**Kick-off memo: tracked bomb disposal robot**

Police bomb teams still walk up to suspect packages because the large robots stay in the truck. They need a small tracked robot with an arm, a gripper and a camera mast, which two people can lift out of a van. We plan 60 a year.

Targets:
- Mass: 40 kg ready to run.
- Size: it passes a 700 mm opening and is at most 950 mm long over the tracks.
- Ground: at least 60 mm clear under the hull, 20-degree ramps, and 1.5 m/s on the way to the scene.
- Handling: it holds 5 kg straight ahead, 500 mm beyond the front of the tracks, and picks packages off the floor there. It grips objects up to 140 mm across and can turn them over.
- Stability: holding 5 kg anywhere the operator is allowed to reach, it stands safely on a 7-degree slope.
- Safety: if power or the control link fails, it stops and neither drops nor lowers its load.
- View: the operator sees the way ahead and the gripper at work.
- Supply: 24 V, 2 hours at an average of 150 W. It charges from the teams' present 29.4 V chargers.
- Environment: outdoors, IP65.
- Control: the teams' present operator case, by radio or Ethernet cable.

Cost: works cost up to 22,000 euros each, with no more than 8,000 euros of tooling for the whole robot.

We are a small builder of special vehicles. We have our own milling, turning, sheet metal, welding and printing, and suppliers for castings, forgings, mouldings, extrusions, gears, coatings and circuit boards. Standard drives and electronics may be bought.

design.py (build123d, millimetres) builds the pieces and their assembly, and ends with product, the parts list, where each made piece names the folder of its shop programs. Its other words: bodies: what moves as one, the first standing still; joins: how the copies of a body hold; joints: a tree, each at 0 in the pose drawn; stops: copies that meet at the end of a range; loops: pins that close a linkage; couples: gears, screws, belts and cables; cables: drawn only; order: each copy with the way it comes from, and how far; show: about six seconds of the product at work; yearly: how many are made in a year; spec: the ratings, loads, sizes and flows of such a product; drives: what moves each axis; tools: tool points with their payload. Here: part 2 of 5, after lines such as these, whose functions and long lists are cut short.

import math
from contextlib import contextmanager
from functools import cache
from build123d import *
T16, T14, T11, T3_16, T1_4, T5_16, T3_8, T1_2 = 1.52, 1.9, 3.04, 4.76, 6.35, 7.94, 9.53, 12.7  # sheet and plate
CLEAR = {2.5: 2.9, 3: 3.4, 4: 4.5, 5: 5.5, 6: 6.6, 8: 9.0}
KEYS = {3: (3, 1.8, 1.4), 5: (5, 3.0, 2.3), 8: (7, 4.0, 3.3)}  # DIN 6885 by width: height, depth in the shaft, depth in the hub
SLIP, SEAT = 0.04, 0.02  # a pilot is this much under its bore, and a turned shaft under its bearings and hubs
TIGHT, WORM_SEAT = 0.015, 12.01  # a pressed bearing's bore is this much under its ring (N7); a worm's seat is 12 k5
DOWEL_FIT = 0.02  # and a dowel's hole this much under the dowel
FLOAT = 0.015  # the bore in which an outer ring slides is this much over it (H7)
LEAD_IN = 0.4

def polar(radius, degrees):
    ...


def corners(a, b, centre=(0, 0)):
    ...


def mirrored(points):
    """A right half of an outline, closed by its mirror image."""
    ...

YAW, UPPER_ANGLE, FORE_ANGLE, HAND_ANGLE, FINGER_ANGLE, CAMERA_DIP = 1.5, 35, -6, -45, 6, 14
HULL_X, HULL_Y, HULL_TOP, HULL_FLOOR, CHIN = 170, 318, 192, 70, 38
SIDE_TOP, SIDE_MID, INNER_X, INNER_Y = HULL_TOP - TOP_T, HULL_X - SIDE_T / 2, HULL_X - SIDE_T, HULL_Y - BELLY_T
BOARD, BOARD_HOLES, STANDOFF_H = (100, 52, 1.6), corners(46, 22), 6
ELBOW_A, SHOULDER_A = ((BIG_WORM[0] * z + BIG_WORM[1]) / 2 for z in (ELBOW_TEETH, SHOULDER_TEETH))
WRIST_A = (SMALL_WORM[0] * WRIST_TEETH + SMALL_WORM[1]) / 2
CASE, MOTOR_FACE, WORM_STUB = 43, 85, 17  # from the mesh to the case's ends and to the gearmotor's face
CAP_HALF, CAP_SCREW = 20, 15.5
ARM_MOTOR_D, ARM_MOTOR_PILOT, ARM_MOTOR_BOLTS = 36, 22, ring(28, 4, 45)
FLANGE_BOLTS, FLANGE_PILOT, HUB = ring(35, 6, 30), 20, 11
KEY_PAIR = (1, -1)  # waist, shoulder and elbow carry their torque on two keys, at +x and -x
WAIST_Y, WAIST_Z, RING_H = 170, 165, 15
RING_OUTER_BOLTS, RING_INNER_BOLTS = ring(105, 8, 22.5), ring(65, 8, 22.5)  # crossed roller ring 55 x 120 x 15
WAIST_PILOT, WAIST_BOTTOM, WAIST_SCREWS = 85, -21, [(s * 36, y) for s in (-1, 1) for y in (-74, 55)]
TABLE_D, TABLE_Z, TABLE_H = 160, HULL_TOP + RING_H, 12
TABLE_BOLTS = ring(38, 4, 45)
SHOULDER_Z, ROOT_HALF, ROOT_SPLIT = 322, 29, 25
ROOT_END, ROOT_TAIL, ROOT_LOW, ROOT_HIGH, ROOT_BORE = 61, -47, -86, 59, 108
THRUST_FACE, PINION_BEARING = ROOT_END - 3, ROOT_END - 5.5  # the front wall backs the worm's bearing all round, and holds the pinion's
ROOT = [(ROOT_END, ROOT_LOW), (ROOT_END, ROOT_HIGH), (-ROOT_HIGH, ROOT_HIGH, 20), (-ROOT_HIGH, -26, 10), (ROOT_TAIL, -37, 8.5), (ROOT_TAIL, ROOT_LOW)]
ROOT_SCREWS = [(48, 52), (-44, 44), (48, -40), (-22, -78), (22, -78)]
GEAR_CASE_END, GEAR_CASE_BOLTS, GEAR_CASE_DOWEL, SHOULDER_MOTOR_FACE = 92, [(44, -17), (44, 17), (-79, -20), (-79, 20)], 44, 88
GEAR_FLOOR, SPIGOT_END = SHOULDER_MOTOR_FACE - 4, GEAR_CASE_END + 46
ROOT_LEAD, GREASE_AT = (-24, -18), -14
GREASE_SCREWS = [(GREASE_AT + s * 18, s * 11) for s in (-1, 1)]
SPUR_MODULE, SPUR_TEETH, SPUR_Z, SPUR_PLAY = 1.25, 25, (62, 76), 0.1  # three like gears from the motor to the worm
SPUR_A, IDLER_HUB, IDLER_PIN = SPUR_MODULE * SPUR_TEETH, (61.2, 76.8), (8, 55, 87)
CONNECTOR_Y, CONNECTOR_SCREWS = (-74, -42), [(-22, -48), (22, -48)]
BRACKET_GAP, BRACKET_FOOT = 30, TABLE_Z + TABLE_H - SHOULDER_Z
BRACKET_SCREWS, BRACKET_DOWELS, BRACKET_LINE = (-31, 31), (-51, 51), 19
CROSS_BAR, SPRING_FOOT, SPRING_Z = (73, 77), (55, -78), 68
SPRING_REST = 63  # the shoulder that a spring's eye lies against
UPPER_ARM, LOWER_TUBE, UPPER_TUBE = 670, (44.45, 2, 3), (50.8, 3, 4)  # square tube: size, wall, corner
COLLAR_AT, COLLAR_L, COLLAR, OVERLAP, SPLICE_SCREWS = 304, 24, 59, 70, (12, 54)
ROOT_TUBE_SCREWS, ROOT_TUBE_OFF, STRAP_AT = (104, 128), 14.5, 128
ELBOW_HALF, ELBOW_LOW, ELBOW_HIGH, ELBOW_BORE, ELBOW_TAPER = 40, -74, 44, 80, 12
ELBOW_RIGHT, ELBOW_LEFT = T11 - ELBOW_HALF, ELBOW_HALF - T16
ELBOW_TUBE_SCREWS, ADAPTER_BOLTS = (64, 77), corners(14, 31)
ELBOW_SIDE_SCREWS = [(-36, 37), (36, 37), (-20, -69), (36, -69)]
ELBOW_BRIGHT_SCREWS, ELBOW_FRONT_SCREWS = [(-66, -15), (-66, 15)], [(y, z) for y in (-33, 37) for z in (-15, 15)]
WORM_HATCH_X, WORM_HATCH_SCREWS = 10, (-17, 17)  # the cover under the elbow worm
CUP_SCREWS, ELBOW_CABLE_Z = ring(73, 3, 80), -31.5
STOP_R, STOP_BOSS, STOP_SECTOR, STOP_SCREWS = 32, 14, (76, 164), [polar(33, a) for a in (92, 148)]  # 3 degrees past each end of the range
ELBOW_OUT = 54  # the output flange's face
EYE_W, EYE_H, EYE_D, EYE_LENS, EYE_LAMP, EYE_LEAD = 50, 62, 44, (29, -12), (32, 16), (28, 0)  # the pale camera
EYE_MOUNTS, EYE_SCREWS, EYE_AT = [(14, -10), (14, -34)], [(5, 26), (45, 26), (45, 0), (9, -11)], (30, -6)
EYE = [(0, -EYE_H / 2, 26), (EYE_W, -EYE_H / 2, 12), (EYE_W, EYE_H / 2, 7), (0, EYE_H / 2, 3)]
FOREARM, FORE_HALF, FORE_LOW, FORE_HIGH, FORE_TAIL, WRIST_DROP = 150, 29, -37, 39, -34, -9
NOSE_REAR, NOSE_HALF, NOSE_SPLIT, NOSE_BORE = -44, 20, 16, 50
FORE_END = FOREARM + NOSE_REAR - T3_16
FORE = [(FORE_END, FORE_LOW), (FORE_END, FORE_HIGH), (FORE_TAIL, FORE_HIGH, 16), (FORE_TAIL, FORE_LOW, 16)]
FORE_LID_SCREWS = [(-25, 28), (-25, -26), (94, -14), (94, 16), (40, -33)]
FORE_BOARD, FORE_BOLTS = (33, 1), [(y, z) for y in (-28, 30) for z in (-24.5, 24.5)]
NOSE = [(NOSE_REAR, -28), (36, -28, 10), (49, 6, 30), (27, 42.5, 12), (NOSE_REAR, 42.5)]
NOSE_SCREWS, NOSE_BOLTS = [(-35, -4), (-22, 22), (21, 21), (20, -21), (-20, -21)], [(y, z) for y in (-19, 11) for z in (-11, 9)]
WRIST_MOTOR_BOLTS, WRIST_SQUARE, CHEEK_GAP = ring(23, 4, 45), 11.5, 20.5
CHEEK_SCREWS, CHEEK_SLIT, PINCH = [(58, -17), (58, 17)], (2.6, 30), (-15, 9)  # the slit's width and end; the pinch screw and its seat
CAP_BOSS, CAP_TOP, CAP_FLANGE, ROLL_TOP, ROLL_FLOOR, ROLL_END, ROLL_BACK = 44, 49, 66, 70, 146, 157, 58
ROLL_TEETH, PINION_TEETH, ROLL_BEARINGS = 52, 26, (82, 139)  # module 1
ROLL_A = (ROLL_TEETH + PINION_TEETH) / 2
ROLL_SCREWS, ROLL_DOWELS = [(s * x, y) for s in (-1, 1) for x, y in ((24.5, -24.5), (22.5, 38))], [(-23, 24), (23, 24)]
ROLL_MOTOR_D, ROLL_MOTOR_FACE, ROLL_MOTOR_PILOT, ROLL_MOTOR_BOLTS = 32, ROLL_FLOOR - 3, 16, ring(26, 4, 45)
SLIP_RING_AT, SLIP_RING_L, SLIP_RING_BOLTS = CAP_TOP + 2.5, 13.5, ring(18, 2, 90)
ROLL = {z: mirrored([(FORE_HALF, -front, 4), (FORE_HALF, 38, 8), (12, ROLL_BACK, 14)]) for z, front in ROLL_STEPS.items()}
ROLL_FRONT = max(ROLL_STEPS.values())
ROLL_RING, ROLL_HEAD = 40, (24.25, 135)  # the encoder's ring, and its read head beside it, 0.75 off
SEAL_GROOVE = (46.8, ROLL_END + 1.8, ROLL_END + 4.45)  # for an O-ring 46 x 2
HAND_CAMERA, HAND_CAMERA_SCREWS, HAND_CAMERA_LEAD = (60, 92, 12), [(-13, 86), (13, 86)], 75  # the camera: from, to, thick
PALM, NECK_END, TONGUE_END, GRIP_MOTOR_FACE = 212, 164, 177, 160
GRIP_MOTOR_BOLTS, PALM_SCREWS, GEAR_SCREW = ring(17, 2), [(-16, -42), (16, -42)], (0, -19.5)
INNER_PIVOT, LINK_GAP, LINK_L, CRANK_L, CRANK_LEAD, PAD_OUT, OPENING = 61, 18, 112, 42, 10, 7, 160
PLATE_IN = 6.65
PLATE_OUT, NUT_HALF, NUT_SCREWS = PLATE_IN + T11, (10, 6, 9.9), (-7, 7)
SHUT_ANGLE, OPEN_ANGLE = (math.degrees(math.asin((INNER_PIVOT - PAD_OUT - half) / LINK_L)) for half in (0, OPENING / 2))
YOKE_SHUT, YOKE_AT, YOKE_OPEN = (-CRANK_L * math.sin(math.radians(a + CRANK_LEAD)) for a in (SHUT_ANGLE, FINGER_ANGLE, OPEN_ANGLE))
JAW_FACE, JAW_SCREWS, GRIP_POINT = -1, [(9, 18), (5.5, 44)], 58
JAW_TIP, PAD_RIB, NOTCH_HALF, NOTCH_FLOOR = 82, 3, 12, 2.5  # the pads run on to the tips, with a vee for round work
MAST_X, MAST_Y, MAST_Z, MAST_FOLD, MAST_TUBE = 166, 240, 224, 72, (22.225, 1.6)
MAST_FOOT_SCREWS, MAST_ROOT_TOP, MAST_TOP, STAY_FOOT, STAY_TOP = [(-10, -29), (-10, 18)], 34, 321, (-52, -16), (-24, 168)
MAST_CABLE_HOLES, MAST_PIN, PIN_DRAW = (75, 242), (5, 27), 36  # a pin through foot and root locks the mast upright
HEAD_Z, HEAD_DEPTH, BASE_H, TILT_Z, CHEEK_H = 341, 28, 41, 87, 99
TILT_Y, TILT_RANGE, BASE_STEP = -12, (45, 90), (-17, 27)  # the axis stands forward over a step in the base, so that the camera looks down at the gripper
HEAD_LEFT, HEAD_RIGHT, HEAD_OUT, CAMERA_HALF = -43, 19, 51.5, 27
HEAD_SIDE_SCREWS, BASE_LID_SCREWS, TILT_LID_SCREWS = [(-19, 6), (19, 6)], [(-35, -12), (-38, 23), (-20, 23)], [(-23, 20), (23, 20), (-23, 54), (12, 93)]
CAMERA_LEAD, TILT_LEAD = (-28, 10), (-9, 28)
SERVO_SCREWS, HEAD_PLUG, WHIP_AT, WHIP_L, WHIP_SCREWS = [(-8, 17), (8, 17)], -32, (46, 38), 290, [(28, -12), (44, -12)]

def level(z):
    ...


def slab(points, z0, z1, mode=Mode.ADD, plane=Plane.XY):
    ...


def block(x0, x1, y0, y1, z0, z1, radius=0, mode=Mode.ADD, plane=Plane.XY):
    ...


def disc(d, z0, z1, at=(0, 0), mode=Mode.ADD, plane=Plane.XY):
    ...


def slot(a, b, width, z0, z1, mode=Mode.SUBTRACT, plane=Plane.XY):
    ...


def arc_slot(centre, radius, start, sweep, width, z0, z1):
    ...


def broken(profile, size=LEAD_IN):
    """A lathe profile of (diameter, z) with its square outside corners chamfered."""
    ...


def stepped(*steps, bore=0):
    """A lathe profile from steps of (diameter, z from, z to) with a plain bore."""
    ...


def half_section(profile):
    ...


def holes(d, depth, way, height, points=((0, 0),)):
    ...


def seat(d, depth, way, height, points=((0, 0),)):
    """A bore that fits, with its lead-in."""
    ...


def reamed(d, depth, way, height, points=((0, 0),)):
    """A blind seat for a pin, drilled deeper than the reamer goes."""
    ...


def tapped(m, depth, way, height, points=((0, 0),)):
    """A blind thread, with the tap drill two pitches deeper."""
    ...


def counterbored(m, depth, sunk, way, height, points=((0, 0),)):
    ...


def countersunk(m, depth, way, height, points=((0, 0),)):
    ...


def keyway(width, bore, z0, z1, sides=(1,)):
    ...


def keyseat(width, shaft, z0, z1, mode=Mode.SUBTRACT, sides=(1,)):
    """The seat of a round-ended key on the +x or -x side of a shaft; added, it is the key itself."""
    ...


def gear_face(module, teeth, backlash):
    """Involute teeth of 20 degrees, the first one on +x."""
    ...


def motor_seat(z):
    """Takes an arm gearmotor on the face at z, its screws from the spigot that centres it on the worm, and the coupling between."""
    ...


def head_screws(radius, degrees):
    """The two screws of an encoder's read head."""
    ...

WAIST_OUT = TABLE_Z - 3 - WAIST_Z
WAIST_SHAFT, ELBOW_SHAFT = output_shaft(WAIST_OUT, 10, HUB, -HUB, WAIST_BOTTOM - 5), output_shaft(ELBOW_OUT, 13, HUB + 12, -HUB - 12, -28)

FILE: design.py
@cache
def make_waist_housing():
    top = SIDE_TOP - WAIST_Z
    with BuildPart() as part:
        block(-CASE, CASE, -80, 62, WAIST_BOTTOM, top, 5)
        for y0, y1 in ((45, 62), (-80, -69)):
            block(-CASE, CASE, y0, y1, WAIST_BOTTOM, top - 12, mode=Mode.SUBTRACT)
        disc(WAIST_PILOT - SLIP, top, top + 4)
        holes(79, top + 4 - WAIST_BOTTOM - 3, "+Z", top + 4)
        disc(44, WAIST_BOTTOM, -HUB - 0.5)
        seat(37 + FLOAT, -HUB - 0.5 - WAIST_BOTTOM, "+Z", -HUB - 0.5)  # right through: the slewing ring alone sets the shaft's height, and this bearing floats
        seat(32 - TIGHT, CASE, "+X", CASE, [(-ELBOW_A, 0)])
        seat(32 - TIGHT, CASE, "-X", -CASE, [(-ELBOW_A, 0)])
        for way, x in (("+X", CASE), ("-X", -CASE)):
            tapped(3, 7, way, x, corners(CAP_SCREW, CAP_SCREW, (-ELBOW_A, 0)))
        holes(5, 12, "+Z", top, WAIST_SCREWS)
        holes(2.5, 3, "-Z", WAIST_BOTTOM, head_screws(27.5, 90))
    return part.part


@cache
def make_waist_motor_mount():
    with BuildPart() as part:
        block(-CAP_HALF, CAP_HALF, -CAP_HALF, CAP_HALF, 0, 7, 4)
        disc(ARM_MOTOR_D, 7, MOTOR_FACE - CASE)
        motor_seat(MOTOR_FACE - CASE)
        holes(CLEAR[3], 7, "+Z", 7, corners(CAP_SCREW, CAP_SCREW))
    return part.part


@cache
def make_waist_shaft():
    with BuildPart() as part:
        revolve(half_section(WAIST_SHAFT), Axis.Z)
        keyseat(8, 25, -10, 10, sides=KEY_PAIR)
        holes(5, 10, "+Z", WAIST_OUT, TABLE_BOLTS)
    return part.part


TURNTABLE = broken([(FLANGE_PILOT, -3), (55 - SLIP, -3), (55 - SLIP, 0), (80, 0), (80, 1), (TABLE_D, 1), (TABLE_D, TABLE_H), (FLANGE_PILOT, TABLE_H)])
TABLE_LINE = BRACKET_GAP + BRACKET_LINE


@cache
def make_turntable():
    """x forward, y to the right."""
    with BuildPart() as part:
        revolve(half_section(TURNTABLE), Axis.Z)
        for x in (-73, 43):
            block(x, x + 30, -26, 26, 1, 9, 7, Mode.SUBTRACT)  # saves weight
        for y in (-68.5, 68.5):
            slot((-18, y), (18, y), 14, 1, 9)
        slot((0, 0), (0, 53), 13.5, TABLE_H - 9, TABLE_H)  # the harness passes under the right bracket
        counterbored(5, TABLE_H, 5.5, "+Z", TABLE_H, RING_INNER_BOLTS)
        counterbored(5, TABLE_H + 3, 5.5, "+Z", TABLE_H, TABLE_BOLTS)
        holes(6, TABLE_H, "+Z", TABLE_H, [(x, s * TABLE_LINE) for x in BRACKET_SCREWS for s in (-1, 1)])  # lined with steel wire thread inserts, not drawn, as the arm comes off often
        holes(5 - DOWEL_FIT, TABLE_H, "+Z", TABLE_H, [(x, s * TABLE_LINE) for x in BRACKET_DOWELS for s in (-1, 1)])
    return part.part


# ================================================================ shoulder
@cache
def make_shoulder_bracket():
    """z = 0 is its inner face."""
    foot = BRACKET_FOOT + 10
    with BuildPart() as part:
        slab(mirrored([(SPRING_FOOT[0] + 12, BRACKET_FOOT), (SPRING_FOOT[0] + 12, SPRING_FOOT[1] + 8, 20), (20, 28, 24)]), 0, 8)
        disc(48, 8, 18)
        for x in (-59, 8):
            block(x, x + 51, BRACKET_FOOT, foot, 8, 27)
        slab([(0, -28, 7), (28, -76, 7), (-28, -76, 7)], 0, 8, Mode.SUBTRACT)
        seat(28, 18, "-Z", 0)
        block(-4, 4, -14 - KEYS[8][2], 14 + KEYS[8][2], 0, 18, mode=Mode.SUBTRACT)
        holes(3, 8, "-Z", 0, CONNECTOR_SCREWS)
        countersunk(8, 8, "-Z", 0, [(s * SPRING_FOOT[0], SPRING_FOOT[1]) for s in (-1, 1)])
        holes(CLEAR[6], 10, "+Y", foot, [(x, BRACKET_LINE) for x in BRACKET_SCREWS])
        holes(5.1, 10, "+Y", foot, [(x, BRACKET_LINE) for x in BRACKET_DOWELS])
    return part.part


SHOULDER_SHAFT = broken(stepped((28 - SEAT, -48, -BRACKET_GAP), (30 - SEAT, -BRACKET_GAP, BRACKET_GAP), (28 - SEAT, BRACKET_GAP, 48), bore=16))
SHOULDER_SPACER, WRIST_SPACER = broken(stepped((37, 0, BRACKET_GAP - 26), bore=30.2)), stepped((17.8, 0, CHEEK_GAP - 18), bore=15.2)


@cache
def make_shoulder_shaft():
    """Stands still in the brackets and holds the worm wheel."""
    with BuildPart() as part:
        revolve(half_section(SHOULDER_SHAFT), Axis.Z)
        keyseat(8, 30, -12.5, 12.5, sides=KEY_PAIR)
        for z in (-47, 31):
            keyseat(8, 28, z, z + 16, sides=KEY_PAIR)
    return part.part


@cache
def make_shoulder_spacer():
    with BuildPart() as part:
        revolve(half_section(SHOULDER_SPACER), Axis.Z)
    return part.part


@cache
def make_shoulder_housing():
    with BuildPart() as part:
        slab(ROOT, -ROOT_HALF, ROOT_SPLIT)
        holes(32 - TIGHT, THRUST_FACE - ROOT_TAIL, "-X", ROOT_TAIL, [(-SHOULDER_A, 0)])
        seat(32 + FLOAT, THRUST_FACE - 10 - ROOT_TAIL, "-X", ROOT_TAIL, [(-SHOULDER_A, 0)])
        seat(ROOT_BORE, ROOT_SPLIT + 12, "+Z", ROOT_SPLIT)
        seat(55 - TIGHT, 14, "+Z", -12)
        holes(44, 3, "-Z", -ROOT_HALF)
        arc_slot((0, 0), 43, 125, 290, 20, -25, -12)
        # pockets that save weight
        block(-37, 44, -82, -55, -ROOT_HALF, -19, 8.5, Mode.SUBTRACT)
        slot((-29, -65), (36, -65), 17, 19, ROOT_SPLIT)
        tapped(2.5, 6, "+Z", -12, head_screws(33, 90))
        tapped(4, 8, "+Z", ROOT_SPLIT, ROOT_SCREWS)
        holes(25, ROOT_END - THRUST_FACE, "+X", ROOT_END, [(-SHOULDER_A, 0)])
        seat(26 + FLOAT, ROOT_END - PINION_BEARING + 0.5, "+X", ROOT_END)
        holes(22, 12, "+X", ROOT_END)
        reamed(IDLER_PIN[0] + SEAT, ROOT_END - IDLER_PIN[1] + 1, "+X", ROOT_END, [(-SPUR_A, 0)])  # the idler's pin and a dowel locate the gear case
        reamed(5 + SEAT, 9, "+X", ROOT_END, [(GEAR_CASE_DOWEL, 0)])
        tapped(3, 7, "-X", ROOT_TAIL, corners(CAP_SCREW, CAP_SCREW, (-SHOULDER_A, 0)))
        tapped(5, 12, "+X", ROOT_END, GEAR_CASE_BOLTS)
        holes(12, 14, "-Y", ROOT_LOW, [(GREASE_AT, 0)])
        tapped(3, 7, "-Y", ROOT_LOW, GREASE_SCREWS)
        holes(6, 17, "+Y", ROOT_HIGH, [ROOT_LEAD])  # encoder lead
    return part.part


@cache
def make_shoulder_cover():
    with BuildPart() as part:
        slab(ROOT, ROOT_SPLIT, ROOT_HALF)
        disc(ROOT_BORE - 0.1, ROOT_SPLIT - 4, ROOT_SPLIT)
        holes(98, 4, "-Z", ROOT_SPLIT - 4)
        disc(65, 12, ROOT_SPLIT)
        seat(55 - TIGHT, 14, "-Z", 12)
        holes(44, 3, "+Z", ROOT_HALF)
        countersunk(4, 4, "+Z", ROOT_HALF, ROOT_SCREWS)
    return part.part


@cache
def make_grease_cover():
    """Under the shoulder worm; z = 0 is its outer face."""
    with BuildPart() as part:
        block(-25, 25, -16, 16, -T11, 0, 4)
        countersunk(3, T11, "+Z", 0, [(x - GREASE_AT, z) for x, z in GREASE_SCREWS])
    return part.part


def spigot(tube, z0, z1):
    half = tube[0] / 2 - tube[1] - 0.1
    block(-half, half, -half, half, z0, z1, 3)


ROOT_TUBE_HOLES = [(s * ROOT_TUBE_OFF, u) for s in (-1, 1) for u in ROOT_TUBE_SCREWS]


@cache
def make_gear_case():
    """z along the arm, y above it. Joins the lower tube to the shoulder housing and carries the gearmotor and the cross bar."""
    half, ear, top = LOWER_TUBE[0] / 2 - LOWER_TUBE[1] - 0.1, 14, CROSS_BAR[1] + 13
    with BuildPart() as part:
        slab(mirrored([(ROOT_HALF, ROOT_LOW, 4), (ROOT_HALF, 54, 6), (ear, 54, 8.5), (ear, top, 4)]), ROOT_END, GEAR_CASE_END)
        spigot(LOWER_TUBE, GEAR_CASE_END, SPIGOT_END)
        slot((0, -SHOULDER_A), (0, 14), 35, ROOT_END, GEAR_FLOOR)
        block(-24, 24, -66, 33, ROOT_END, GEAR_FLOOR, 8.5, Mode.SUBTRACT)
        disc(15.5, IDLER_HUB[1] + 0.2, GEAR_FLOOR, (0, -SPUR_A))
        reamed(5 - DOWEL_FIT, 8, "-Z", ROOT_END, [(0, GEAR_CASE_DOWEL)])
        reamed(IDLER_PIN[0] - DOWEL_FIT, IDLER_PIN[2] - IDLER_HUB[1] + 0.8, "-Z", IDLER_HUB[1] + 0.2, [(0, -SPUR_A)])
        holes(ARM_MOTOR_D + 0.5, SPIGOT_END - SHOULDER_MOTOR_FACE, "+Z", SPIGOT_END)
        holes(ARM_MOTOR_PILOT, 4, "+Z", SHOULDER_MOTOR_FACE)
        countersunk(3, 4, "-Z", GEAR_FLOOR, ARM_MOTOR_BOLTS)
        counterbored(5, GEAR_CASE_END - ROOT_END, 10, "+Z", GEAR_CASE_END, [(z, y) for y, z in GEAR_CASE_BOLTS])
        holes(16, 2 * ear, "+X", ear, [CROSS_BAR[::-1]])
        holes(5, 6, "+Y", top, [(0, CROSS_BAR[0])])
        holes(4, 2 * half, "+Y", half, ROOT_TUBE_HOLES)
    return part.part


SPUR_BORE, SPUR_TIP = 10 + SEAT, SPUR_MODULE * (SPUR_TEETH + 2)
SHOULDER_GEAR = stepped((SPUR_TIP, *SPUR_Z), bore=SPUR_BORE)
PINION_JOURNAL = [(SPUR_BORE, PINION_BEARING), (17 - SEAT - 2 * LEAD_IN, PINION_BEARING), (17 - SEAT, PINION_BEARING + LEAD_IN), (17 - SEAT, PINION_BEARING + 5), (19.5, PINION_BEARING + 5), (19.5, SPUR_Z[0])]
SHOULDER_PINION = [*PINION_JOURNAL, *SHOULDER_GEAR[1:]]
IDLER_GEAR = stepped((15.5, IDLER_HUB[0], SPUR_Z[0]), (SPUR_TIP, *SPUR_Z), (15.5, SPUR_Z[1], IDLER_HUB[1]), bore=SPUR_BORE)


def spur_teeth():
    extrude(level(SPUR_Z[0]) * gear_face(SPUR_MODULE, SPUR_TEETH, SPUR_PLAY), SPUR_Z[1] - SPUR_Z[0], dir=(0, 0, 1))


@cache
def make_shoulder_gear():
    """On the worm."""
    with BuildPart() as part:
        spur_teeth()
        holes(SPUR_BORE, SPUR_Z[1] - SPUR_Z[0], "+Z", SPUR_Z[1])
        keyway(3, 10, *SPUR_Z)
    return part.part


@cache
def make_shoulder_pinion():
    """On the gearmotor."""
    with BuildPart() as part:
        spur_teeth()
        revolve(half_section([*PINION_JOURNAL, (SPUR_BORE, SPUR_Z[0])]), Axis.Z)
        holes(SPUR_BORE, SPUR_Z[1] - SPUR_Z[0], "+Z", SPUR_Z[1])
        keyway(3, 10, PINION_BEARING, SPUR_Z[1])
    return part.part


@cache
def make_idler_gear():
    """Runs between the two on a bush."""
    with BuildPart() as part:
        spur_teeth()
        disc(15.5, *IDLER_HUB)
        holes(SPUR_BORE, IDLER_HUB[1] - IDLER_HUB[0], "+Z", IDLER_HUB[1])
    return part.part


SPRING_END = [(7.95, SPRING_REST, SPRING_REST + 10.4), (6, SPRING_REST + 10.4, SPRING_REST + 17)]
CROSS_ROD = broken(stepped(*[(d, -b, -a) for d, a, b in SPRING_END[::-1]], (15.875, -SPRING_REST, SPRING_REST), *SPRING_END))
SPRING_POST = broken(stepped((15.875, BRACKET_GAP + 8, SPRING_REST), *SPRING_END))


@cache
def make_cross_bar():
    with BuildPart() as part:
        revolve(half_section(CROSS_ROD), Axis.Z)
    return part.part


@cache
def make_spring_post():
    with BuildPart() as part:
        revolve(half_section(SPRING_POST), Axis.Z)
        tapped(8, 14, "-Z", BRACKET_GAP + 8)
    return part.part


# ================================================================ upper arm: z along the arm, y above it
def square_tube(tube, z0, z1):
    size, wall, radius = tube
    block(-size / 2, size / 2, -size / 2, size / 2, z0, z1, radius)
    block(wall - size / 2, size / 2 - wall, wall - size / 2, size / 2 - wall, z0, z1, radius - wall, Mode.SUBTRACT)


def on_four_faces(d, depth, half, stations):
    for way, height in (("+X", half), ("-X", -half), ("+Y", half), ("-Y", -half)):
        holes(d, depth, way, height, [(0, z) for z in stations])


SPLICE = [COLLAR_AT + u for u in SPLICE_SCREWS]
UPPER_TUBE_END, HARNESS_IN, HARNESS_OUT = UPPER_ARM - CASE - ELBOW_TAPER, 262, 392


@cache
def make_lower_tube():
    half = LOWER_TUBE[0] / 2
    with BuildPart() as part:
        square_tube(LOWER_TUBE, GEAR_CASE_END, COLLAR_AT + OVERLAP)
        holes(CLEAR[4], LOWER_TUBE[1], "+Y", half, ROOT_TUBE_HOLES)
        holes(CLEAR[4], LOWER_TUBE[1], "-Y", -half, ROOT_TUBE_HOLES)
        on_four_faces(CLEAR[5], LOWER_TUBE[1], half, SPLICE)
        holes(17, LOWER_TUBE[1], "+Y", half, [(0, HARNESS_IN)])
    return part.part


@cache
def make_upper_tube():
    half = UPPER_TUBE[0] / 2
    with BuildPart() as part:
        square_tube(UPPER_TUBE, COLLAR_AT, UPPER_TUBE_END)
        on_four_faces(CLEAR[5], UPPER_TUBE[1], half, SPLICE)
        on_four_faces(CLEAR[4], UPPER_TUBE[1], half, [UPPER_ARM - t for t in ELBOW_TUBE_SCREWS])
        holes(17, UPPER_TUBE[1], "+Y", half, [(0, HARNESS_OUT)])
    return part.part


@cache
def make_tube_plug():
    """Takes the screws of the splice."""
    with BuildPart() as part:
        spigot(LOWER_TUBE, COLLAR_AT + 3, COLLAR_AT + 63)
        holes(28, 60, "+Z", COLLAR_AT + 63)
        on_four_faces(5, 10, LOWER_TUBE[0] / 2 - LOWER_TUBE[1] - 0.1, SPLICE)
    return part.part


@cache
def make_tube_collar():
    inner = UPPER_TUBE[0] / 2 + 0.1
    with BuildPart() as part:
        block(-COLLAR / 2, COLLAR / 2, -COLLAR / 2, COLLAR / 2, COLLAR_AT, COLLAR_AT + COLLAR_L, 6)
        block(-inner, inner, -inner, inner, COLLAR_AT, COLLAR_AT + COLLAR_L, 4, Mode.SUBTRACT)
        on_four_faces(CLEAR[5], COLLAR / 2 - inner, COLLAR / 2, SPLICE[:1])
    return part.part


@cache
def make_tube_strap():
    with BuildPart() as part:
        slot((-17, 0), (17, 0), 10, 0, T14, Mode.ADD)
        holes(CLEAR[4], T14, "+Z", T14, [(-ROOT_TUBE_OFF, 0), (ROOT_TUBE_OFF, 0)])
    return part.part


# ================================================================ elbow
@cache
def make_elbow_adapter():
    """z from the elbow housing down the arm."""
    half, length = UPPER_TUBE[0] / 2, MOTOR_FACE - CASE
    with BuildPart() as part:
        slab(mirrored([(ELBOW_HALF, 0), (ELBOW_HALF, 4), (half + 2, ELBOW_TAPER)]), -half, half, plane=Plane.XZ)
        spigot(UPPER_TUBE, ELBOW_TAPER, length)
        motor_seat(length)
        counterbored(5, ELBOW_TAPER, ELBOW_TAPER - 5, "+Z", ELBOW_TAPER, [(z, y) for y, z in ADAPTER_BOLTS])
        inner = half - UPPER_TUBE[1] - 0.1
        for way, height in (("+X", inner), ("-X", -inner), ("+Y", inner), ("-Y", -inner)):
            tapped(4, 8.5, way, height, [(0, t - CASE) for t in ELBOW_TUBE_SCREWS])
    return part.part


@cache
def make_elbow_housing():
    with BuildPart() as part:
        block(-CASE, CASE, ELBOW_LOW, ELBOW_HIGH, ELBOW_RIGHT, ELBOW_LEFT)
        # pockets that save weight
        block(-25, 38, -64, -29, 20, ELBOW_LEFT, 7, Mode.SUBTRACT)
        for start, sweep in ((-15, 85), (112, 16), (168, 36)):
            arc_slot((0, 0), 34, start, sweep, 11, 13, ELBOW_LEFT)
        tapped(5, 10, "+Z", ELBOW_LEFT, STOP_SCREWS)
        block(-25, 38, -64, -44, ELBOW_RIGHT, -20, 7, Mode.SUBTRACT)
        seat(ELBOW_BORE, 9 - ELBOW_RIGHT, "-Z", ELBOW_RIGHT)
        holes(41, 2, "+Z", HUB)
        seat(47 - TIGHT, ELBOW_LEFT - HUB, "+Z", ELBOW_LEFT)
        seat(32 - TIGHT, CASE, "+X", CASE, [(-ELBOW_A, 0)])
        seat(32 - TIGHT, CASE, "-X", -CASE, [(-ELBOW_A, 0)])
        tapped(4, 9, "+X", CASE, ELBOW_BRIGHT_SCREWS + ELBOW_FRONT_SCREWS)
        tapped(5, 12, "-X", -CASE, [(y - ELBOW_A, z) for y, z in ADAPTER_BOLTS])
        tapped(4, 8.5, "-Z", ELBOW_RIGHT, ELBOW_SIDE_SCREWS)
        tapped(4, 8.5, "+Z", ELBOW_LEFT, ELBOW_SIDE_SCREWS)
        holes(9, 5, "-X", -CASE, [(0, ELBOW_CABLE_Z)])
        holes(12, 14, "-Y", ELBOW_LOW, [(WORM_HATCH_X, 0)])
        tapped(3, 7.5, "-Y", ELBOW_LOW, [(WORM_HATCH_X, z) for z in WORM_HATCH_SCREWS])
    return part.part


@cache
def make_elbow_hatch():
    """Closes the elbow worm's grease hole; z = 0 is its inner face."""
    with BuildPart() as part:
        block(-18, 18, -23, 23, 0, T16, 4)
        holes(CLEAR[3], T16, "+Z", T16, [(0, z) for z in WORM_HATCH_SCREWS])
    return part.part


BEARING_CUP = broken([(66, ELBOW_RIGHT), (ELBOW_BORE - SLIP, ELBOW_RIGHT), (ELBOW_BORE - SLIP, -15), (56, -15), (56, -9), (41, -9), (41, -HUB), (47 - TIGHT, -HUB), (47 - TIGHT, -HUB - 12), (66, -HUB - 12)])


@cache
def make_bearing_cup():
    """Carries the elbow's right bearing and the encoder."""
    with BuildPart() as part:
        revolve(half_section(BEARING_CUP), Axis.Z)
        block(-41, -31, -5, 5, ELBOW_RIGHT, ELBOW_CABLE_Z + 4.5, mode=Mode.SUBTRACT)
        tapped(3, 7, "-Z", ELBOW_RIGHT, CUP_SCREWS)
        tapped(2.5, 5, "-Z", -HUB - 12, head_screws(27.5, 90))
    return part.part


@cache
def make_elbow_shaft():
    with BuildPart() as part:
        revolve(half_section(ELBOW_SHAFT), Axis.Z)
        keyseat(8, 25, -10, 10, sides=KEY_PAIR)
        tapped(5, 9.5, "+Z", ELBOW_OUT, FLANGE_BOLTS)
    return part.part


EYE_FRAME = Rot(0, 0, -UPPER_ANGLE) * Location(Plane((*EYE_AT, -ELBOW_HALF), x_dir=(0, 0, -1), z_dir=(1, 0, 0)))
EYE_BOLTS = [tuple((EYE_FRAME * Pos(0, y, z)).position)[:2] for y, z in EYE_MOUNTS]


@cache
def make_elbow_cover():
    with BuildPart() as part:
        block(-CASE, CASE, ELBOW_LOW, ELBOW_HIGH, -ELBOW_HALF, ELBOW_RIGHT, 1.5)
        holes(CLEAR[4], T11, "-Z", -ELBOW_HALF, ELBOW_SIDE_SCREWS)
        countersunk(3, T11, "-Z", -ELBOW_HALF, CUP_SCREWS)
        countersunk(3, T11, "+Z", ELBOW_RIGHT, EYE_BOLTS)
    return part.part


@cache
def make_elbow_lid():
    with BuildPart() as part:
        block(-CASE, CASE, ELBOW_LOW, ELBOW_HIGH, ELBOW_LEFT, ELBOW_HALF, 1.5)
        holes(CLEAR[4], T16, "+Z", ELBOW_HALF, ELBOW_SIDE_SCREWS)
        holes(46, T16, "+Z", ELBOW_HALF)
        holes(CLEAR[5], T16, "+Z", ELBOW_HALF, STOP_SCREWS)
    return part.part


@cache
def make_elbow_stop():
    """The forearm's boss meets its ends."""
    with BuildPart() as part:
        slab([(0, 0), *[polar(90, STOP_SECTOR[0] + k * (STOP_SECTOR[1] - STOP_SECTOR[0]) / 2) for k in range(3)]], 0, T5_16)
        disc(84, 0, T5_16, mode=Mode.INTERSECT)
        holes(48, T5_16, "-Z", 0)
        fillet(part.edges().filter_by(Axis.Z).filter_by(lambda edge: abs(edge.center().X) < 41.9), 1.5)
        holes(CLEAR[5], T5_16, "-Z", 0, STOP_SCREWS)
    return part.part


@cache
def make_elbow_front():
    """z along the arm, y above it."""
    with BuildPart() as part:
        block(-ELBOW_HALF, ELBOW_HALF, ELBOW_LOW, ELBOW_HIGH, CASE, CASE + T3_16, 1.5)
        holes(25, 1, "-Z", CASE, [(0, -ELBOW_A)])  # clears the inner ring
        holes(CLEAR[4], T3_16, "+Z", CASE + T3_16, [(z, y) for y, z in ELBOW_BRIGHT_SCREWS])
        countersunk(4, T3_16, "+Z", CASE + T3_16, [(z, y) for y, z in ELBOW_FRONT_SCREWS])
    return part.part


@cache
def make_camera_housing():
    """Its face is at z = 0, its side against the elbow at x = 0."""
    with BuildPart() as part:
        slab(EYE, -EYE_D, 0)
        slab([(15, -27, 12), (43, -27, 12), (43, -3, 5), (41, 0, 5), (41, 27, 6), (15, 27, 6)], -EYE_D, -6, Mode.SUBTRACT)
        holes(24, 6, "+Z", 0, [EYE_LENS])
        holes(16, 6, "+Z", 0, [EYE_LAMP])
        tapped(3, 7.5, "-Z", -EYE_D, EYE_SCREWS)
        tapped(3, 7, "-X", 0, EYE_MOUNTS)
    return part.part


@cache
def make_camera_back():
    with BuildPart() as part:
        slab(EYE, -EYE_D - T16, -EYE_D)
        holes(CLEAR[3], T16, "+Z", -EYE_D, EYE_SCREWS)
        holes(6, T16, "+Z", -EYE_D, [EYE_LEAD])
    return part.part


# ================================================================ forearm and wrist
WRIST_WORM_Y, FORE_WALL = WRIST_DROP + WRIST_A, 7
FORE_CABLE = (79, -18)


@cache
def make_forearm():
    with BuildPart() as part:
        slab(FORE, -FORE_HALF, FORE_HALF)
        slab([(FORE_END - 14, FORE_LOW + 3, 7), (FORE_END - 14, FORE_HIGH - 3, 7), (-16, FORE_HIGH - 3, 7), (FORE_TAIL + 4, 10, 12), (FORE_TAIL + 4, -10, 12), (-12, FORE_LOW + 3, 7),
              (30, FORE_LOW + 3, 7), (40, FORE_LOW + 9, 7), (50, FORE_LOW + 3, 7)], FORE_WALL - FORE_HALF, FORE_HALF, Mode.SUBTRACT)
        seat(FLANGE_PILOT, FORE_WALL, "-Z", -FORE_HALF)
        holes(CLEAR[5], FORE_WALL, "-Z", -FORE_HALF, FLANGE_BOLTS)
        holes(9, FORE_WALL, "-Z", -FORE_HALF, [FORE_CABLE])
        disc(STOP_BOSS, ELBOW_HALF + 1 - ELBOW_OUT - FORE_HALF, -FORE_HALF, (STOP_R, 0))  # meets the elbow stop
        tapped(3, 7.5, "+Z", FORE_HALF, FORE_LID_SCREWS)
        holes(29, 22, "+X", FORE_END, [(WRIST_WORM_Y, 0)])
        holes(4, 14, "+X", FORE_END, [(WRIST_DROP, -7)])  # encoder lead
        tapped(4, 8.5, "+X", FORE_END, FORE_BOLTS)
    return part.part


@cache
def make_forearm_lid():
    with BuildPart() as part:
        slab(FORE, FORE_HALF, FORE_HALF + T16)
        holes(CLEAR[3], T16, "-Z", FORE_HALF, FORE_LID_SCREWS)
        holes(4.2, T16, "-Z", FORE_HALF, [(FORE_BOARD[0] + x, FORE_BOARD[1] + y) for x, y in BOARD_HOLES])  # clinch standoffs
    return part.part


@cache
def make_wrist_motor_plate():
    """z along the forearm, y above it."""
    with BuildPart() as part:
        block(-FORE_HALF, FORE_HALF, FORE_LOW, FORE_HIGH, 0, T3_16, 1.5)
        holes(14, T3_16, "+Z", T3_16, [(0, WRIST_WORM_Y)])
        countersunk(3, T3_16, "+Z", T3_16, [(x, WRIST_WORM_Y + y) for x, y in WRIST_MOTOR_BOLTS])
        countersunk(4, T3_16, "-Z", 0, [(-z, WRIST_DROP + y) for y, z in NOSE_BOLTS])
        holes(CLEAR[4], T3_16, "+Z", T3_16, [(z, y) for y, z in FORE_BOLTS])
        holes(8, T3_16, "+Z", T3_16, [(7, WRIST_DROP)])  # encoder lead
    return part.part


@cache
def make_wrist_housing():
    with BuildPart() as part:
        slab(NOSE, -NOSE_HALF, NOSE_SPLIT)
        seat(NOSE_BORE, NOSE_SPLIT + 12, "+Z", NOSE_SPLIT)
        slot((34.5, -4), (34.5, 12), 13.5, 3 - NOSE_HALF, NOSE_SPLIT)  # saves weight
        seat(24 - TIGHT, 6, "+Z", -12)
        holes(20, 2, "-Z", -NOSE_HALF)
        holes(2.5, NOSE_HALF - 12, "-Z", -NOSE_HALF, head_screws(19.5, 180))
        tapped(3, 6, "+Z", NOSE_SPLIT, NOSE_SCREWS)
        seat(19 - TIGHT, 21 - NOSE_REAR, "-X", NOSE_REAR, [(WRIST_A, 0)])
        holes(14, 1, "-X", 21, [(WRIST_A, 0)])
        tapped(4, 8.5, "-X", NOSE_REAR, NOSE_BOLTS)
        holes(4, 20, "-X", NOSE_REAR, [(0, -7)])
    return part.part


@cache
def make_wrist_cover():
    with BuildPart() as part:
        slab(NOSE, NOSE_SPLIT, NOSE_HALF)
        disc(NOSE_BORE - SLIP, 12, NOSE_SPLIT)
        seat(24 - TIGHT, 6, "-Z", 12)
        holes(20, 2, "+Z", NOSE_HALF)
        countersunk(3, 4, "+Z", NOSE_HALF, NOSE_SCREWS)
    return part.part


WRIST_SHAFT_END = CHEEK_GAP + T5_16
WRIST_SHAFT = broken(stepped((15 - SEAT, -WRIST_SHAFT_END, WRIST_SHAFT_END), bore=6))


@cache
def make_wrist_shaft():
    """Square at both ends for the cheeks."""
    with BuildPart() as part:
        revolve(half_section(WRIST_SHAFT), Axis.Z)
        keyseat(5, 15, -12.5, 12.5)
        for z in (CHEEK_GAP, -WRIST_SHAFT_END):
            with BuildSketch(level(z)):
                Circle(9)
                Rectangle(WRIST_SQUARE - 0.1, WRIST_SQUARE - 0.1, mode=Mode.SUBTRACT)
            extrude(amount=T5_16, mode=Mode.SUBTRACT)
    return part.part


@cache
def make_wrist_spacer():
    with BuildPart() as part:
        revolve(half_section(WRIST_SPACER), Axis.Z)
    return part.part


@cache
def make_wrist_cheek():
    """Slit, so that its pinch screw clamps the shaft's square without play."""
    with BuildPart() as part:
        slab([(CAP_FLANGE, -25, 2), (CAP_FLANGE, 25, 2), (-7.5, 25, 6), (-7.5, PINCH[1], 3.3), (-22, PINCH[1], 2), (-22, -25, 18)], 0, T5_16)
        slot((-24, 0), (CHEEK_SLIT[1], 0), CHEEK_SLIT[0], 0, T5_16)
        holes(CLEAR[4], PINCH[1], "+Y", PINCH[1], [(PINCH[0], T5_16 / 2)])
        tapped(4, 11, "+Y", -CHEEK_SLIT[0] / 2, [(PINCH[0], T5_16 / 2)])
        block(-WRIST_SQUARE / 2, WRIST_SQUARE / 2, -WRIST_SQUARE / 2, WRIST_SQUARE / 2, 0, T5_16, mode=Mode.SUBTRACT)
        counterbored(4, T5_16, 3, "+Z", T5_16, CHEEK_SCREWS)
        holes(9, T5_16, "+Z", T5_16, [(CHEEK_SCREWS[0][0], 0)])
    return part.part

@cache
def make_roll_cap():
    """z along the hand, y to its back."""
    with BuildPart() as part:
        slab(ROLL[min(ROLL)], CAP_FLANGE, ROLL_TOP)
        slab(mirrored([(CHEEK_GAP, -25, 4), (CHEEK_GAP, 25, 10), (15.5, ROLL_BACK - 1, 15)]), CAP_TOP, CAP_FLANGE)
        disc(ROLL_MOTOR_D + 1, CAP_BOSS, CAP_TOP, (0, ROLL_A))  # over the roll motor's brake
        slot((0, 0), (0, ROLL_A), 26, SLIP_RING_AT, ROLL_TOP)
        holes(36, 6, "+Z", ROLL_TOP)
        holes(ROLL_MOTOR_D, ROLL_TOP - SLIP_RING_AT, "+Z", ROLL_TOP, [(0, ROLL_A)])
        holes(ROLL_MOTOR_D - 2, ROLL_TOP - CAP_BOSS - 1.5, "+Z", ROLL_TOP, [(0, ROLL_A)])
        countersunk(3, SLIP_RING_AT - CAP_TOP, "-Z", CAP_TOP, SLIP_RING_BOLTS)
        countersunk(3, 4, "-Z", CAP_FLANGE, ROLL_SCREWS)
        holes(4, 2 * CHEEK_GAP, "+X", CHEEK_GAP, [(d, w) for w, d in CHEEK_SCREWS])
        holes(9, 9, "-X", -CHEEK_GAP, [(0, CHEEK_SCREWS[0][0])])
    return part.part


@cache
def make_roll_housing():
    with BuildPart() as part:
        for z, section in ROLL.items():
            slab(section, ROLL_TOP, z)
        holes(ROLL_TEETH + 3, ROLL_END - ROLL_FLOOR, "+Z", ROLL_END)
        holes(33.5, ROLL_END - ROLL_FLOOR, "+Z", ROLL_END, [(0, ROLL_A)])
        holes(39, ROLL_FLOOR - ROLL_TOP, "-Z", ROLL_TOP)
        # room for the encoder and the leads
        slab(mirrored([(26.5, -29, 20), (26.5, 30, 8.5)]), ROLL_TOP, ROLL_BEARINGS[0], Mode.SUBTRACT)
        tapped(2.5, 5, "-Z", ROLL_BEARINGS[0], head_screws(*ROLL_HEAD))
        holes(10, ROLL_BEARINGS[1] - ROLL_BEARINGS[0], "-Z", ROLL_BEARINGS[0], [(s * 21, 23) for s in (-1, 1)])  # save weight
        seat(42 - TIGHT, 7, "-Z", ROLL_BEARINGS[0])
        seat(42 - TIGHT, ROLL_FLOOR - ROLL_BEARINGS[1], "+Z", ROLL_FLOOR)
        holes(ROLL_MOTOR_D + 0.5, ROLL_MOTOR_FACE - ROLL_TOP, "-Z", ROLL_TOP, [(0, ROLL_A)])
        holes(ROLL_MOTOR_PILOT, ROLL_FLOOR - ROLL_MOTOR_FACE, "+Z", ROLL_FLOOR, [(0, ROLL_A)])
        countersunk(3, ROLL_FLOOR - ROLL_MOTOR_FACE, "+Z", ROLL_FLOOR, [(x, ROLL_A + y) for x, y in ROLL_MOTOR_BOLTS])
        reamed(3 - DOWEL_FIT, 6, "+Z", ROLL_END, ROLL_DOWELS)
        tapped(3, 7.5, "+Z", ROLL_END, ROLL_SCREWS)
        tapped(3, 7.5, "-Z", ROLL_TOP, ROLL_SCREWS)
        tapped(3, 7, "-Y", -ROLL_FRONT, HAND_CAMERA_SCREWS)
        holes(4, 10, "-Y", -ROLL_FRONT, [(0, HAND_CAMERA_LEAD)])
    return part.part


@cache
def make_roll_cover():
    with BuildPart() as part:
        slab(ROLL[ROLL_END], ROLL_END, ROLL_END + T1_4)
        seat(50.2, T1_4, "-Z", ROLL_END)  # the spindle's seal runs in it
        seat(21 + FLOAT, 4.5, "-Z", ROLL_END, [(0, ROLL_A)])  # the pinion's bearing
        holes(3 + SEAT, T1_4, "-Z", ROLL_END, ROLL_DOWELS)
        countersunk(3, T1_4, "+Z", ROLL_END + T1_4, ROLL_SCREWS)
    return part.part


GEAR_Z, GEAR_PLAY = (ROLL_FLOOR + 2, ROLL_END - 1), 0.08
GEAR_BORE, PINION_BORE, PINION_END = 30.1, 8 + SEAT, ROLL_END + 4  # both slide onto their shafts after hardening
ROLL_GEAR = [*stepped((33.5, ROLL_FLOOR, GEAR_Z[0]), (ROLL_TEETH + 2, *GEAR_Z), bore=GEAR_BORE)[:-1], (GEAR_BORE + 2 * LEAD_IN, GEAR_Z[1]), (GEAR_BORE, GEAR_Z[1] - LEAD_IN)]
ROLL_JOURNAL = [(16.5, GEAR_Z[1]), (16.5, ROLL_END), (15 - SEAT, ROLL_END), (15 - SEAT, PINION_END - LEAD_IN), (15 - SEAT - 2 * LEAD_IN, PINION_END), (PINION_BORE, PINION_END)]
ROLL_PINION = [*stepped((PINION_TEETH + 2, *GEAR_Z), bore=PINION_BORE)[:-1], *ROLL_JOURNAL]


@cache
def make_roll_gear():
    with BuildPart() as part:
        extrude(level(GEAR_Z[0]) * gear_face(1, ROLL_TEETH, GEAR_PLAY), GEAR_Z[1] - GEAR_Z[0], dir=(0, 0, 1))
        disc(33.5, ROLL_FLOOR, GEAR_Z[0])
        seat(GEAR_BORE, GEAR_Z[1] - ROLL_FLOOR, "+Z", GEAR_Z[1])
        keyway(3, 30, ROLL_FLOOR, GEAR_Z[1])
        holes(4, GEAR_Z[1] - GEAR_Z[0], "+Z", GEAR_Z[1], [GEAR_SCREW])
    return part.part


@cache
def make_roll_pinion():
    """Its journal runs in a bearing in the cover, which takes two thirds of the tooth load."""
    with BuildPart() as part:
        extrude(level(GEAR_Z[0]) * gear_face(1, PINION_TEETH, GEAR_PLAY), GEAR_Z[1] - GEAR_Z[0], dir=(0, 0, 1))
        holes(PINION_BORE, GEAR_Z[1] - GEAR_Z[0], "+Z", GEAR_Z[1])
        revolve(half_section([(PINION_BORE, GEAR_Z[1]), *ROLL_JOURNAL]), Axis.Z)
        keyway(3, 8, GEAR_Z[0], PINION_END)
    return part.part


# ================================================================ gripper
SPINDLE_D, SPINDLE_TOP = 30 - SEAT, ROLL_BEARINGS[0] - 6
SPINDLE = broken([(22.2, SPINDLE_TOP), (SPINDLE_D, SPINDLE_TOP), (SPINDLE_D, ROLL_BEARINGS[0] - 1.6), (28.6, ROLL_BEARINGS[0] - 1.6), (28.6, ROLL_BEARINGS[0]), (SPINDLE_D, ROLL_BEARINGS[0]), (SPINDLE_D, GEAR_Z[1]), (50, GEAR_Z[1]),
                  (50, SEAL_GROOVE[1]), SEAL_GROOVE[:2], SEAL_GROOVE[::2], (50, SEAL_GROOVE[2]), (50, TONGUE_END), (0, TONGUE_END), (0, GRIP_MOTOR_FACE), (22.2, GRIP_MOTOR_FACE)])


@cache
def make_gripper_spindle():
    """Turns in the roll bearings, holds the gripper motor, and ends in the tongue that carries the palm plates."""
    with BuildPart() as part:
        revolve(half_section(SPINDLE), Axis.Z)
        holes(9, TONGUE_END - GRIP_MOTOR_FACE, "+Z", TONGUE_END)
        for y in (PLATE_IN, -26):
            block(-26, 26, y, y + 26 - PLATE_IN, NECK_END, TONGUE_END, mode=Mode.SUBTRACT)
        keyseat(3, 30, ROLL_FLOOR + 0.5, GEAR_Z[1] - 1.5)
        counterbored(2.5, TONGUE_END - GRIP_MOTOR_FACE, 10, "+Z", TONGUE_END, GRIP_MOTOR_BOLTS)
        holes(4, 2 * PLATE_IN, "+Y", PLATE_IN, [(x, PALM + y) for x, y in PALM_SCREWS])
        holes(CLEAR[4], NECK_END - GEAR_Z[1], "+Z", NECK_END, [GEAR_SCREW])
    return part.part


PALM_PIVOTS = [(s * x, 0) for s in (-1, 1) for x in (INNER_PIVOT, INNER_PIVOT + LINK_GAP)]


@cache
def make_palm_plate():
    """x across, y toward the fingertips; the pivots lie on y = 0."""
    top = NECK_END - PALM
    with BuildPart() as part:
        slab(mirrored([(24, top, 2), (24, -38, 4), (86, -6, 6), (86, 8, 6), (68, 8, 6), (58, 24, 3), (50, 24, 3), (34, 14, 40)]), -T11 / 2, T11 / 2)
        block(-NUT_HALF[0] - 0.15, NUT_HALF[0] + 0.15, YOKE_SHUT - NUT_HALF[1], YOKE_OPEN + NUT_HALF[1], -T11, T11, mode=Mode.SUBTRACT)  # guides and stops the nut
        low, sweep = OPEN_ANGLE + CRANK_LEAD, SHUT_ANGLE - OPEN_ANGLE
        arc_slot((INNER_PIVOT, 0), CRANK_L, 180 + low, sweep, 7.4, -T11, T11)
        arc_slot((-INNER_PIVOT, 0), CRANK_L, -low, -sweep, 7.4, -T11, T11)
        holes(6, T11, "+Z", T11 / 2, PALM_PIVOTS)
        holes(CLEAR[4], T11, "+Z", T11 / 2, PALM_SCREWS)
    return part.part


CRANK_PIN = polar(CRANK_L, 180 + CRANK_LEAD)


@cache
def make_finger_crank():
    with BuildPart() as part:
        slot((0, 0), (0, LINK_L), 12.5, -T1_2 / 2, T1_2 / 2, Mode.ADD)
        slot((0, 0), CRANK_PIN, 13, -T1_2 / 2, T1_2 / 2, Mode.ADD)
        disc(17.5, -T1_2 / 2, T1_2 / 2)
        slab([(0, 0), (0, 34), (-6, 34), (-11, 12, 20), (-28, 1), (-28, -4)], -T1_2 / 2, T1_2 / 2)
        holes(6, T1_2, "+Z", T1_2 / 2, [(0, 0), (0, LINK_L)])
        holes(6 - DOWEL_FIT, T1_2, "+Z", T1_2 / 2, [CRANK_PIN])
    return part.part


@cache
def make_finger_link():
    with BuildPart() as part:
        slot((0, 0), (0, LINK_L), 12.5, -T1_2 / 2, T1_2 / 2, Mode.ADD)
        holes(6, T1_2, "+Z", T1_2 / 2, [(0, 0), (0, LINK_L)])
    return part.part


@cache
def make_finger_plate():
    with BuildPart() as part:
        slab([(-6.3, -6.5, 5), (LINK_GAP + 6.5, -6.5, 5), (LINK_GAP + 6.5, 9, 10), (11, 56, 3), (JAW_FACE, 56, 2), (JAW_FACE, 12, 4), (-6.3, 5, 4)], -T11 / 2, T11 / 2)
        holes(6, T11, "+Z", T11 / 2, [(0, 0), (LINK_GAP, 0)])
        holes(CLEAR[3], T11, "+Z", T11 / 2, JAW_SCREWS)
    return part.part


@cache
def make_finger_jaw():
    with BuildPart() as part:
        slab([(JAW_FACE, 9, 1), (21, 9, 2), (21, 20, 10), (11, 55, 20), (11, JAW_TIP, 3), (JAW_FACE, JAW_TIP, 0.5)], -PLATE_IN, PLATE_IN)
        holes(3, 2 * PLATE_IN, "+Z", PLATE_IN, JAW_SCREWS)
    return part.part


@cache
def make_finger_pad():
    ribs = lambda y0, y1: [(-PAD_OUT + (k % 2) * 0.8, y) for k, y in enumerate(range(y0, y1 + 1, PAD_RIB))]
    with BuildPart() as part:
        slab([(JAW_FACE, 10), (-4.5, 12), *ribs(22, GRIP_POINT - NOTCH_HALF), (-NOTCH_FLOOR, GRIP_POINT), *ribs(GRIP_POINT + NOTCH_HALF, JAW_TIP), (JAW_FACE, JAW_TIP)], -6, 6)
    return part.part


@cache
def make_yoke_nut():
    """Runs on the Tr8 x 1.5 lead screw and in the palm plates' windows."""
    x, y, z = NUT_HALF
    with BuildPart() as part:
        block(-x, x, -y, y, -z, z)
        holes(8, 2 * y, "+Y", y)
        holes(3, 2 * z, "+Z", z, [(s, 0) for s in NUT_SCREWS])
    return part.part


@cache
def make_yoke():
    with BuildPart() as part:
        slab(mirrored([(12, -11, 30), (36, -6, 5), (36, 8, 5), (22, 8, 10), (10, 5, 20)]), -T14 / 2, T14 / 2)
        for s in (-1, 1):
            slot((s * 18, 0), (s * 29.5, 0), 6.2, -T14, T14)
        holes(CLEAR[3], T14, "+Z", T14 / 2, [(s, 0) for s in NUT_SCREWS])
    return part.part


PIVOT_PIN = broken(stepped((5.96, -PLATE_OUT - 2.4, -PLATE_OUT - 0.85), (5, -PLATE_OUT - 0.85, -PLATE_OUT - 0.05), (5.96, -PLATE_OUT - 0.05, PLATE_OUT), (9, PLATE_OUT, PLATE_OUT + 1.6)))


@cache
def make_pivot_pin():
    with BuildPart() as part:
        revolve(half_section(PIVOT_PIN), Axis.Z)
    return part.part


# ================================================================ mast
MAST_BORE = MAST_TUBE[0] - 2 * MAST_TUBE[1]
MAST_CROSS_SCREWS = (MAST_ROOT_TOP + 14, MAST_TOP - 12)
FOLD_STOP = tuple(Vector(-12, 28).rotate(Axis.Z, MAST_FOLD))[:2]


@cache
def make_mast_foot():
    floor = HULL_TOP - MAST_Z
    with BuildPart() as part:
        slab([(-61, floor), (25, floor), (25, 16), (12, MAST_PIN[1] + 7, 7), (-7, MAST_PIN[1] + 7, 7), (-18, FOLD_STOP[1], 7), FOLD_STOP, (-36, -8, 5), (-61, -8)], -17, 17, plane=Plane.YZ)
        for x in (-30, PLATE_OUT):
            block(x, x + 30 - PLATE_OUT, -70, -36, floor, 0, 6.5, Mode.SUBTRACT)
        block(-11, 11, FOLD_STOP[0], 12, -16, MAST_ROOT_TOP, 5, Mode.SUBTRACT)
        holes(6.1, 34, "+X", 17, [MAST_PIN])
        block(-5.2, 5.2, -70, -39, floor + 6, 0, 4.8, Mode.SUBTRACT)
        holes(12.1, 6, "-X", -17)
        holes(6, 6, "+X", 17)
        holes(6 + SLIP / 2, 2 * PLATE_OUT, "+X", PLATE_OUT, [STAY_FOOT])
        tapped(6, 11, "-Z", floor, MAST_FOOT_SCREWS)
    return part.part


@cache
def make_mast_root():
    with BuildPart() as part:
        block(-10.7, 11, -12, 12, -9, MAST_ROOT_TOP, 5.5)
        slab(mirrored([(7.5, -7.5, 6.5), (7.5, 2), (12, 10), (12, MAST_ROOT_TOP)]), -11, 11, Mode.INTERSECT, Plane.YZ)
        disc(MAST_BORE - 0.1, MAST_ROOT_TOP, MAST_ROOT_TOP + 26)
        holes(8.1, 22, "+X", 11)
        holes(6.1, 22, "+X", 11, [MAST_PIN])
        holes(4, 20, "+X", 10, [(0, MAST_CROSS_SCREWS[0])])
    return part.part


@cache
def make_mast_tube():
    with BuildPart() as part:
        revolve(half_section(stepped((MAST_TUBE[0], MAST_ROOT_TOP, MAST_TOP), bore=MAST_BORE)), Axis.Z)
        holes(CLEAR[4], 24, "+X", 12, [(0, z) for z in (*MAST_CROSS_SCREWS, STAY_TOP[1])])
        holes(9, 12, "+Y", 12, [(0, z) for z in MAST_CABLE_HOLES])
    return part.part


@cache
def make_stay_lug():
    with BuildPart() as part:
        slab(mirrored([(PLATE_OUT, -32, 2), (PLATE_OUT, -14, 3.5), (16, -10, 4), (16, 15, 10)]), -8, 8)
        holes(MAST_TUBE[0] + 0.175, 16, "+Z", 8)
        block(-5.2, 5.2, -40, -15, -8, 8, 3.5, Mode.SUBTRACT)
        holes(6, 2 * PLATE_OUT, "+X", PLATE_OUT, [(STAY_TOP[0], 0)])
        holes(4, 32, "+X", 16)
    return part.part


MAST_NECK = broken(stepped((MAST_BORE - 0.1, MAST_TOP - 24, MAST_TOP), (31, MAST_TOP, HEAD_Z - 1), (14.6, HEAD_Z - 1, HEAD_Z), (12 - SEAT, HEAD_Z, HEAD_Z + 12), (11.5, HEAD_Z + 12, HEAD_Z + 13.1), (12 - SEAT, HEAD_Z + 13.1, HEAD_Z + 18)))


@cache
def make_mast_neck():
    """The head turns on it; its slot holds the pan servo's tang."""
    with BuildPart() as part:
        revolve(half_section(MAST_NECK), Axis.Z)
        block(-7, 7, -1.55, 1.55, HEAD_Z + 14, HEAD_Z + 18, mode=Mode.SUBTRACT)
        holes(4, 20, "+X", 10, [(0, MAST_CROSS_SCREWS[1])])
    return part.part


SERVO_FLOOR = 19


@cache
def make_head_base():
    with BuildPart() as part:
        block(HEAD_LEFT, HEAD_RIGHT, -HEAD_DEPTH, HEAD_DEPTH, 0, BASE_H)
        block(HEAD_LEFT, HEAD_RIGHT, -HEAD_DEPTH, *BASE_STEP, BASE_H, mode=Mode.SUBTRACT)
        slab([(16, -14, 3.5), (16, 25, 3.5), (-15.5, 25, 3.5), (-15.5, 17, 3.5), (-40, 17, 3.5), (-40, -6.5, 3.5), (-28, -6.5, 3.5), (-28, -14, 3.5)], SERVO_FLOOR, BASE_H, Mode.SUBTRACT)
        holes(18, SERVO_FLOOR, "-Z", 0)
        seat(21 - TIGHT, 5, "-Z", 0)
        seat(21 - TIGHT, SERVO_FLOOR - 7, "+Z", SERVO_FLOOR)
        holes(12, SERVO_FLOOR, "-Z", 0, [(HEAD_PLUG, 0)])
        tapped(3, 8, "+Z", SERVO_FLOOR, SERVO_SCREWS)
        tapped(3, 7.5, "+Z", BASE_H, BASE_LID_SCREWS)
        tapped(4, 8.5, "-X", HEAD_LEFT, HEAD_SIDE_SCREWS)
        tapped(4, 7.5, "+X", HEAD_RIGHT, HEAD_SIDE_SCREWS)
        holes(6, 5, "+X", HEAD_RIGHT, [TILT_LEAD])
    return part.part


@cache
def make_head_lid():
    with BuildPart() as part:
        block(HEAD_LEFT + 0.2, HEAD_RIGHT - 0.2, BASE_STEP[0], HEAD_DEPTH, BASE_H, BASE_H + T16, 1.5)
        holes(CLEAR[3], T16, "-Z", BASE_H, BASE_LID_SCREWS)
        holes(6, T16, "-Z", BASE_H, [CAMERA_LEAD])
    return part.part


HEAD_CHEEK = mirrored([(HEAD_DEPTH, 0, 2), (HEAD_DEPTH, CHEEK_H, 5)])


@cache
def make_head_cheek():
    """x rearward, y up; its inner face is at z = 0."""
    with BuildPart() as part:
        slab(HEAD_CHEEK, -T3_8, 0)
        holes(10, T3_8, "+Z", 0, [(TILT_Y, TILT_Z)])
        seat(13 - TIGHT, 5, "+Z", 0, [(TILT_Y, TILT_Z)])
        counterbored(4, T3_8, 4.5, "-Z", -T3_8, HEAD_SIDE_SCREWS)
    return part.part


TILT_DEPTH, TILT_WALL = HEAD_OUT - HEAD_RIGHT, 6


@cache
def make_tilt_housing():
    """x rearward, y up; its inner face is at z = 0."""
    with BuildPart() as part:
        slab(HEAD_CHEEK, 0, TILT_DEPTH)
        slab([(x, y, 4.8) for x, y in ((-15.5, 12), (15.5, 12), (15.5, 26), (25.5, 26), (25.5, 86), (4, 86), (4, CHEEK_H - 2), (-25.5, CHEEK_H - 2), (-25.5, 61), (-15.5, 61),
                                       (-15.5, 48), (-25.5, 48), (-25.5, 26), (-15.5, 26))], TILT_WALL, TILT_DEPTH, Mode.SUBTRACT)
        holes(9, TILT_WALL, "-Z", 0, [(TILT_Y, TILT_Z)])
        holes(6, TILT_WALL, "-Z", 0, [TILT_LEAD])
        holes(3, TILT_WALL, "-Z", 0, [(TILT_Y + x, TILT_Z - y) for x, y in SERVO_SCREWS])
        counterbored(4, TILT_DEPTH, TILT_DEPTH - 6, "+Z", TILT_DEPTH, HEAD_SIDE_SCREWS)
        tapped(3, 7.5, "+Z", TILT_DEPTH, TILT_LID_SCREWS)
        tapped(3, 7, "-Y", 0, [(y, x - HEAD_RIGHT) for x, y in WHIP_SCREWS])
    return part.part


@cache
def make_tilt_lid():
    with BuildPart() as part:
        slab(HEAD_CHEEK, TILT_DEPTH, TILT_DEPTH + T16)
        holes(CLEAR[3], T16, "-Z", TILT_DEPTH, TILT_LID_SCREWS)
    return part.part


WHIP_PLATE, WHIP_FLANGE, WHIP_R = (17, 55, -26, 46), 24, 4


@cache
def make_antenna_bracket():
    x0, x1, y0, y1, t, r = *WHIP_PLATE, T11, WHIP_R
    with BuildPart() as part:
        slab([(x1, 0), (x0, 0, r + t), (x0, -WHIP_FLANGE), (x0 + t, -WHIP_FLANGE), (x0 + t, -t, r), (x1, -t)], -y1, -y0, plane=Plane.XZ)
        holes(CLEAR[3], t, "+Z", 0, WHIP_SCREWS)
        holes(8.2, t, "+Z", 0, [WHIP_AT])
    return part.part
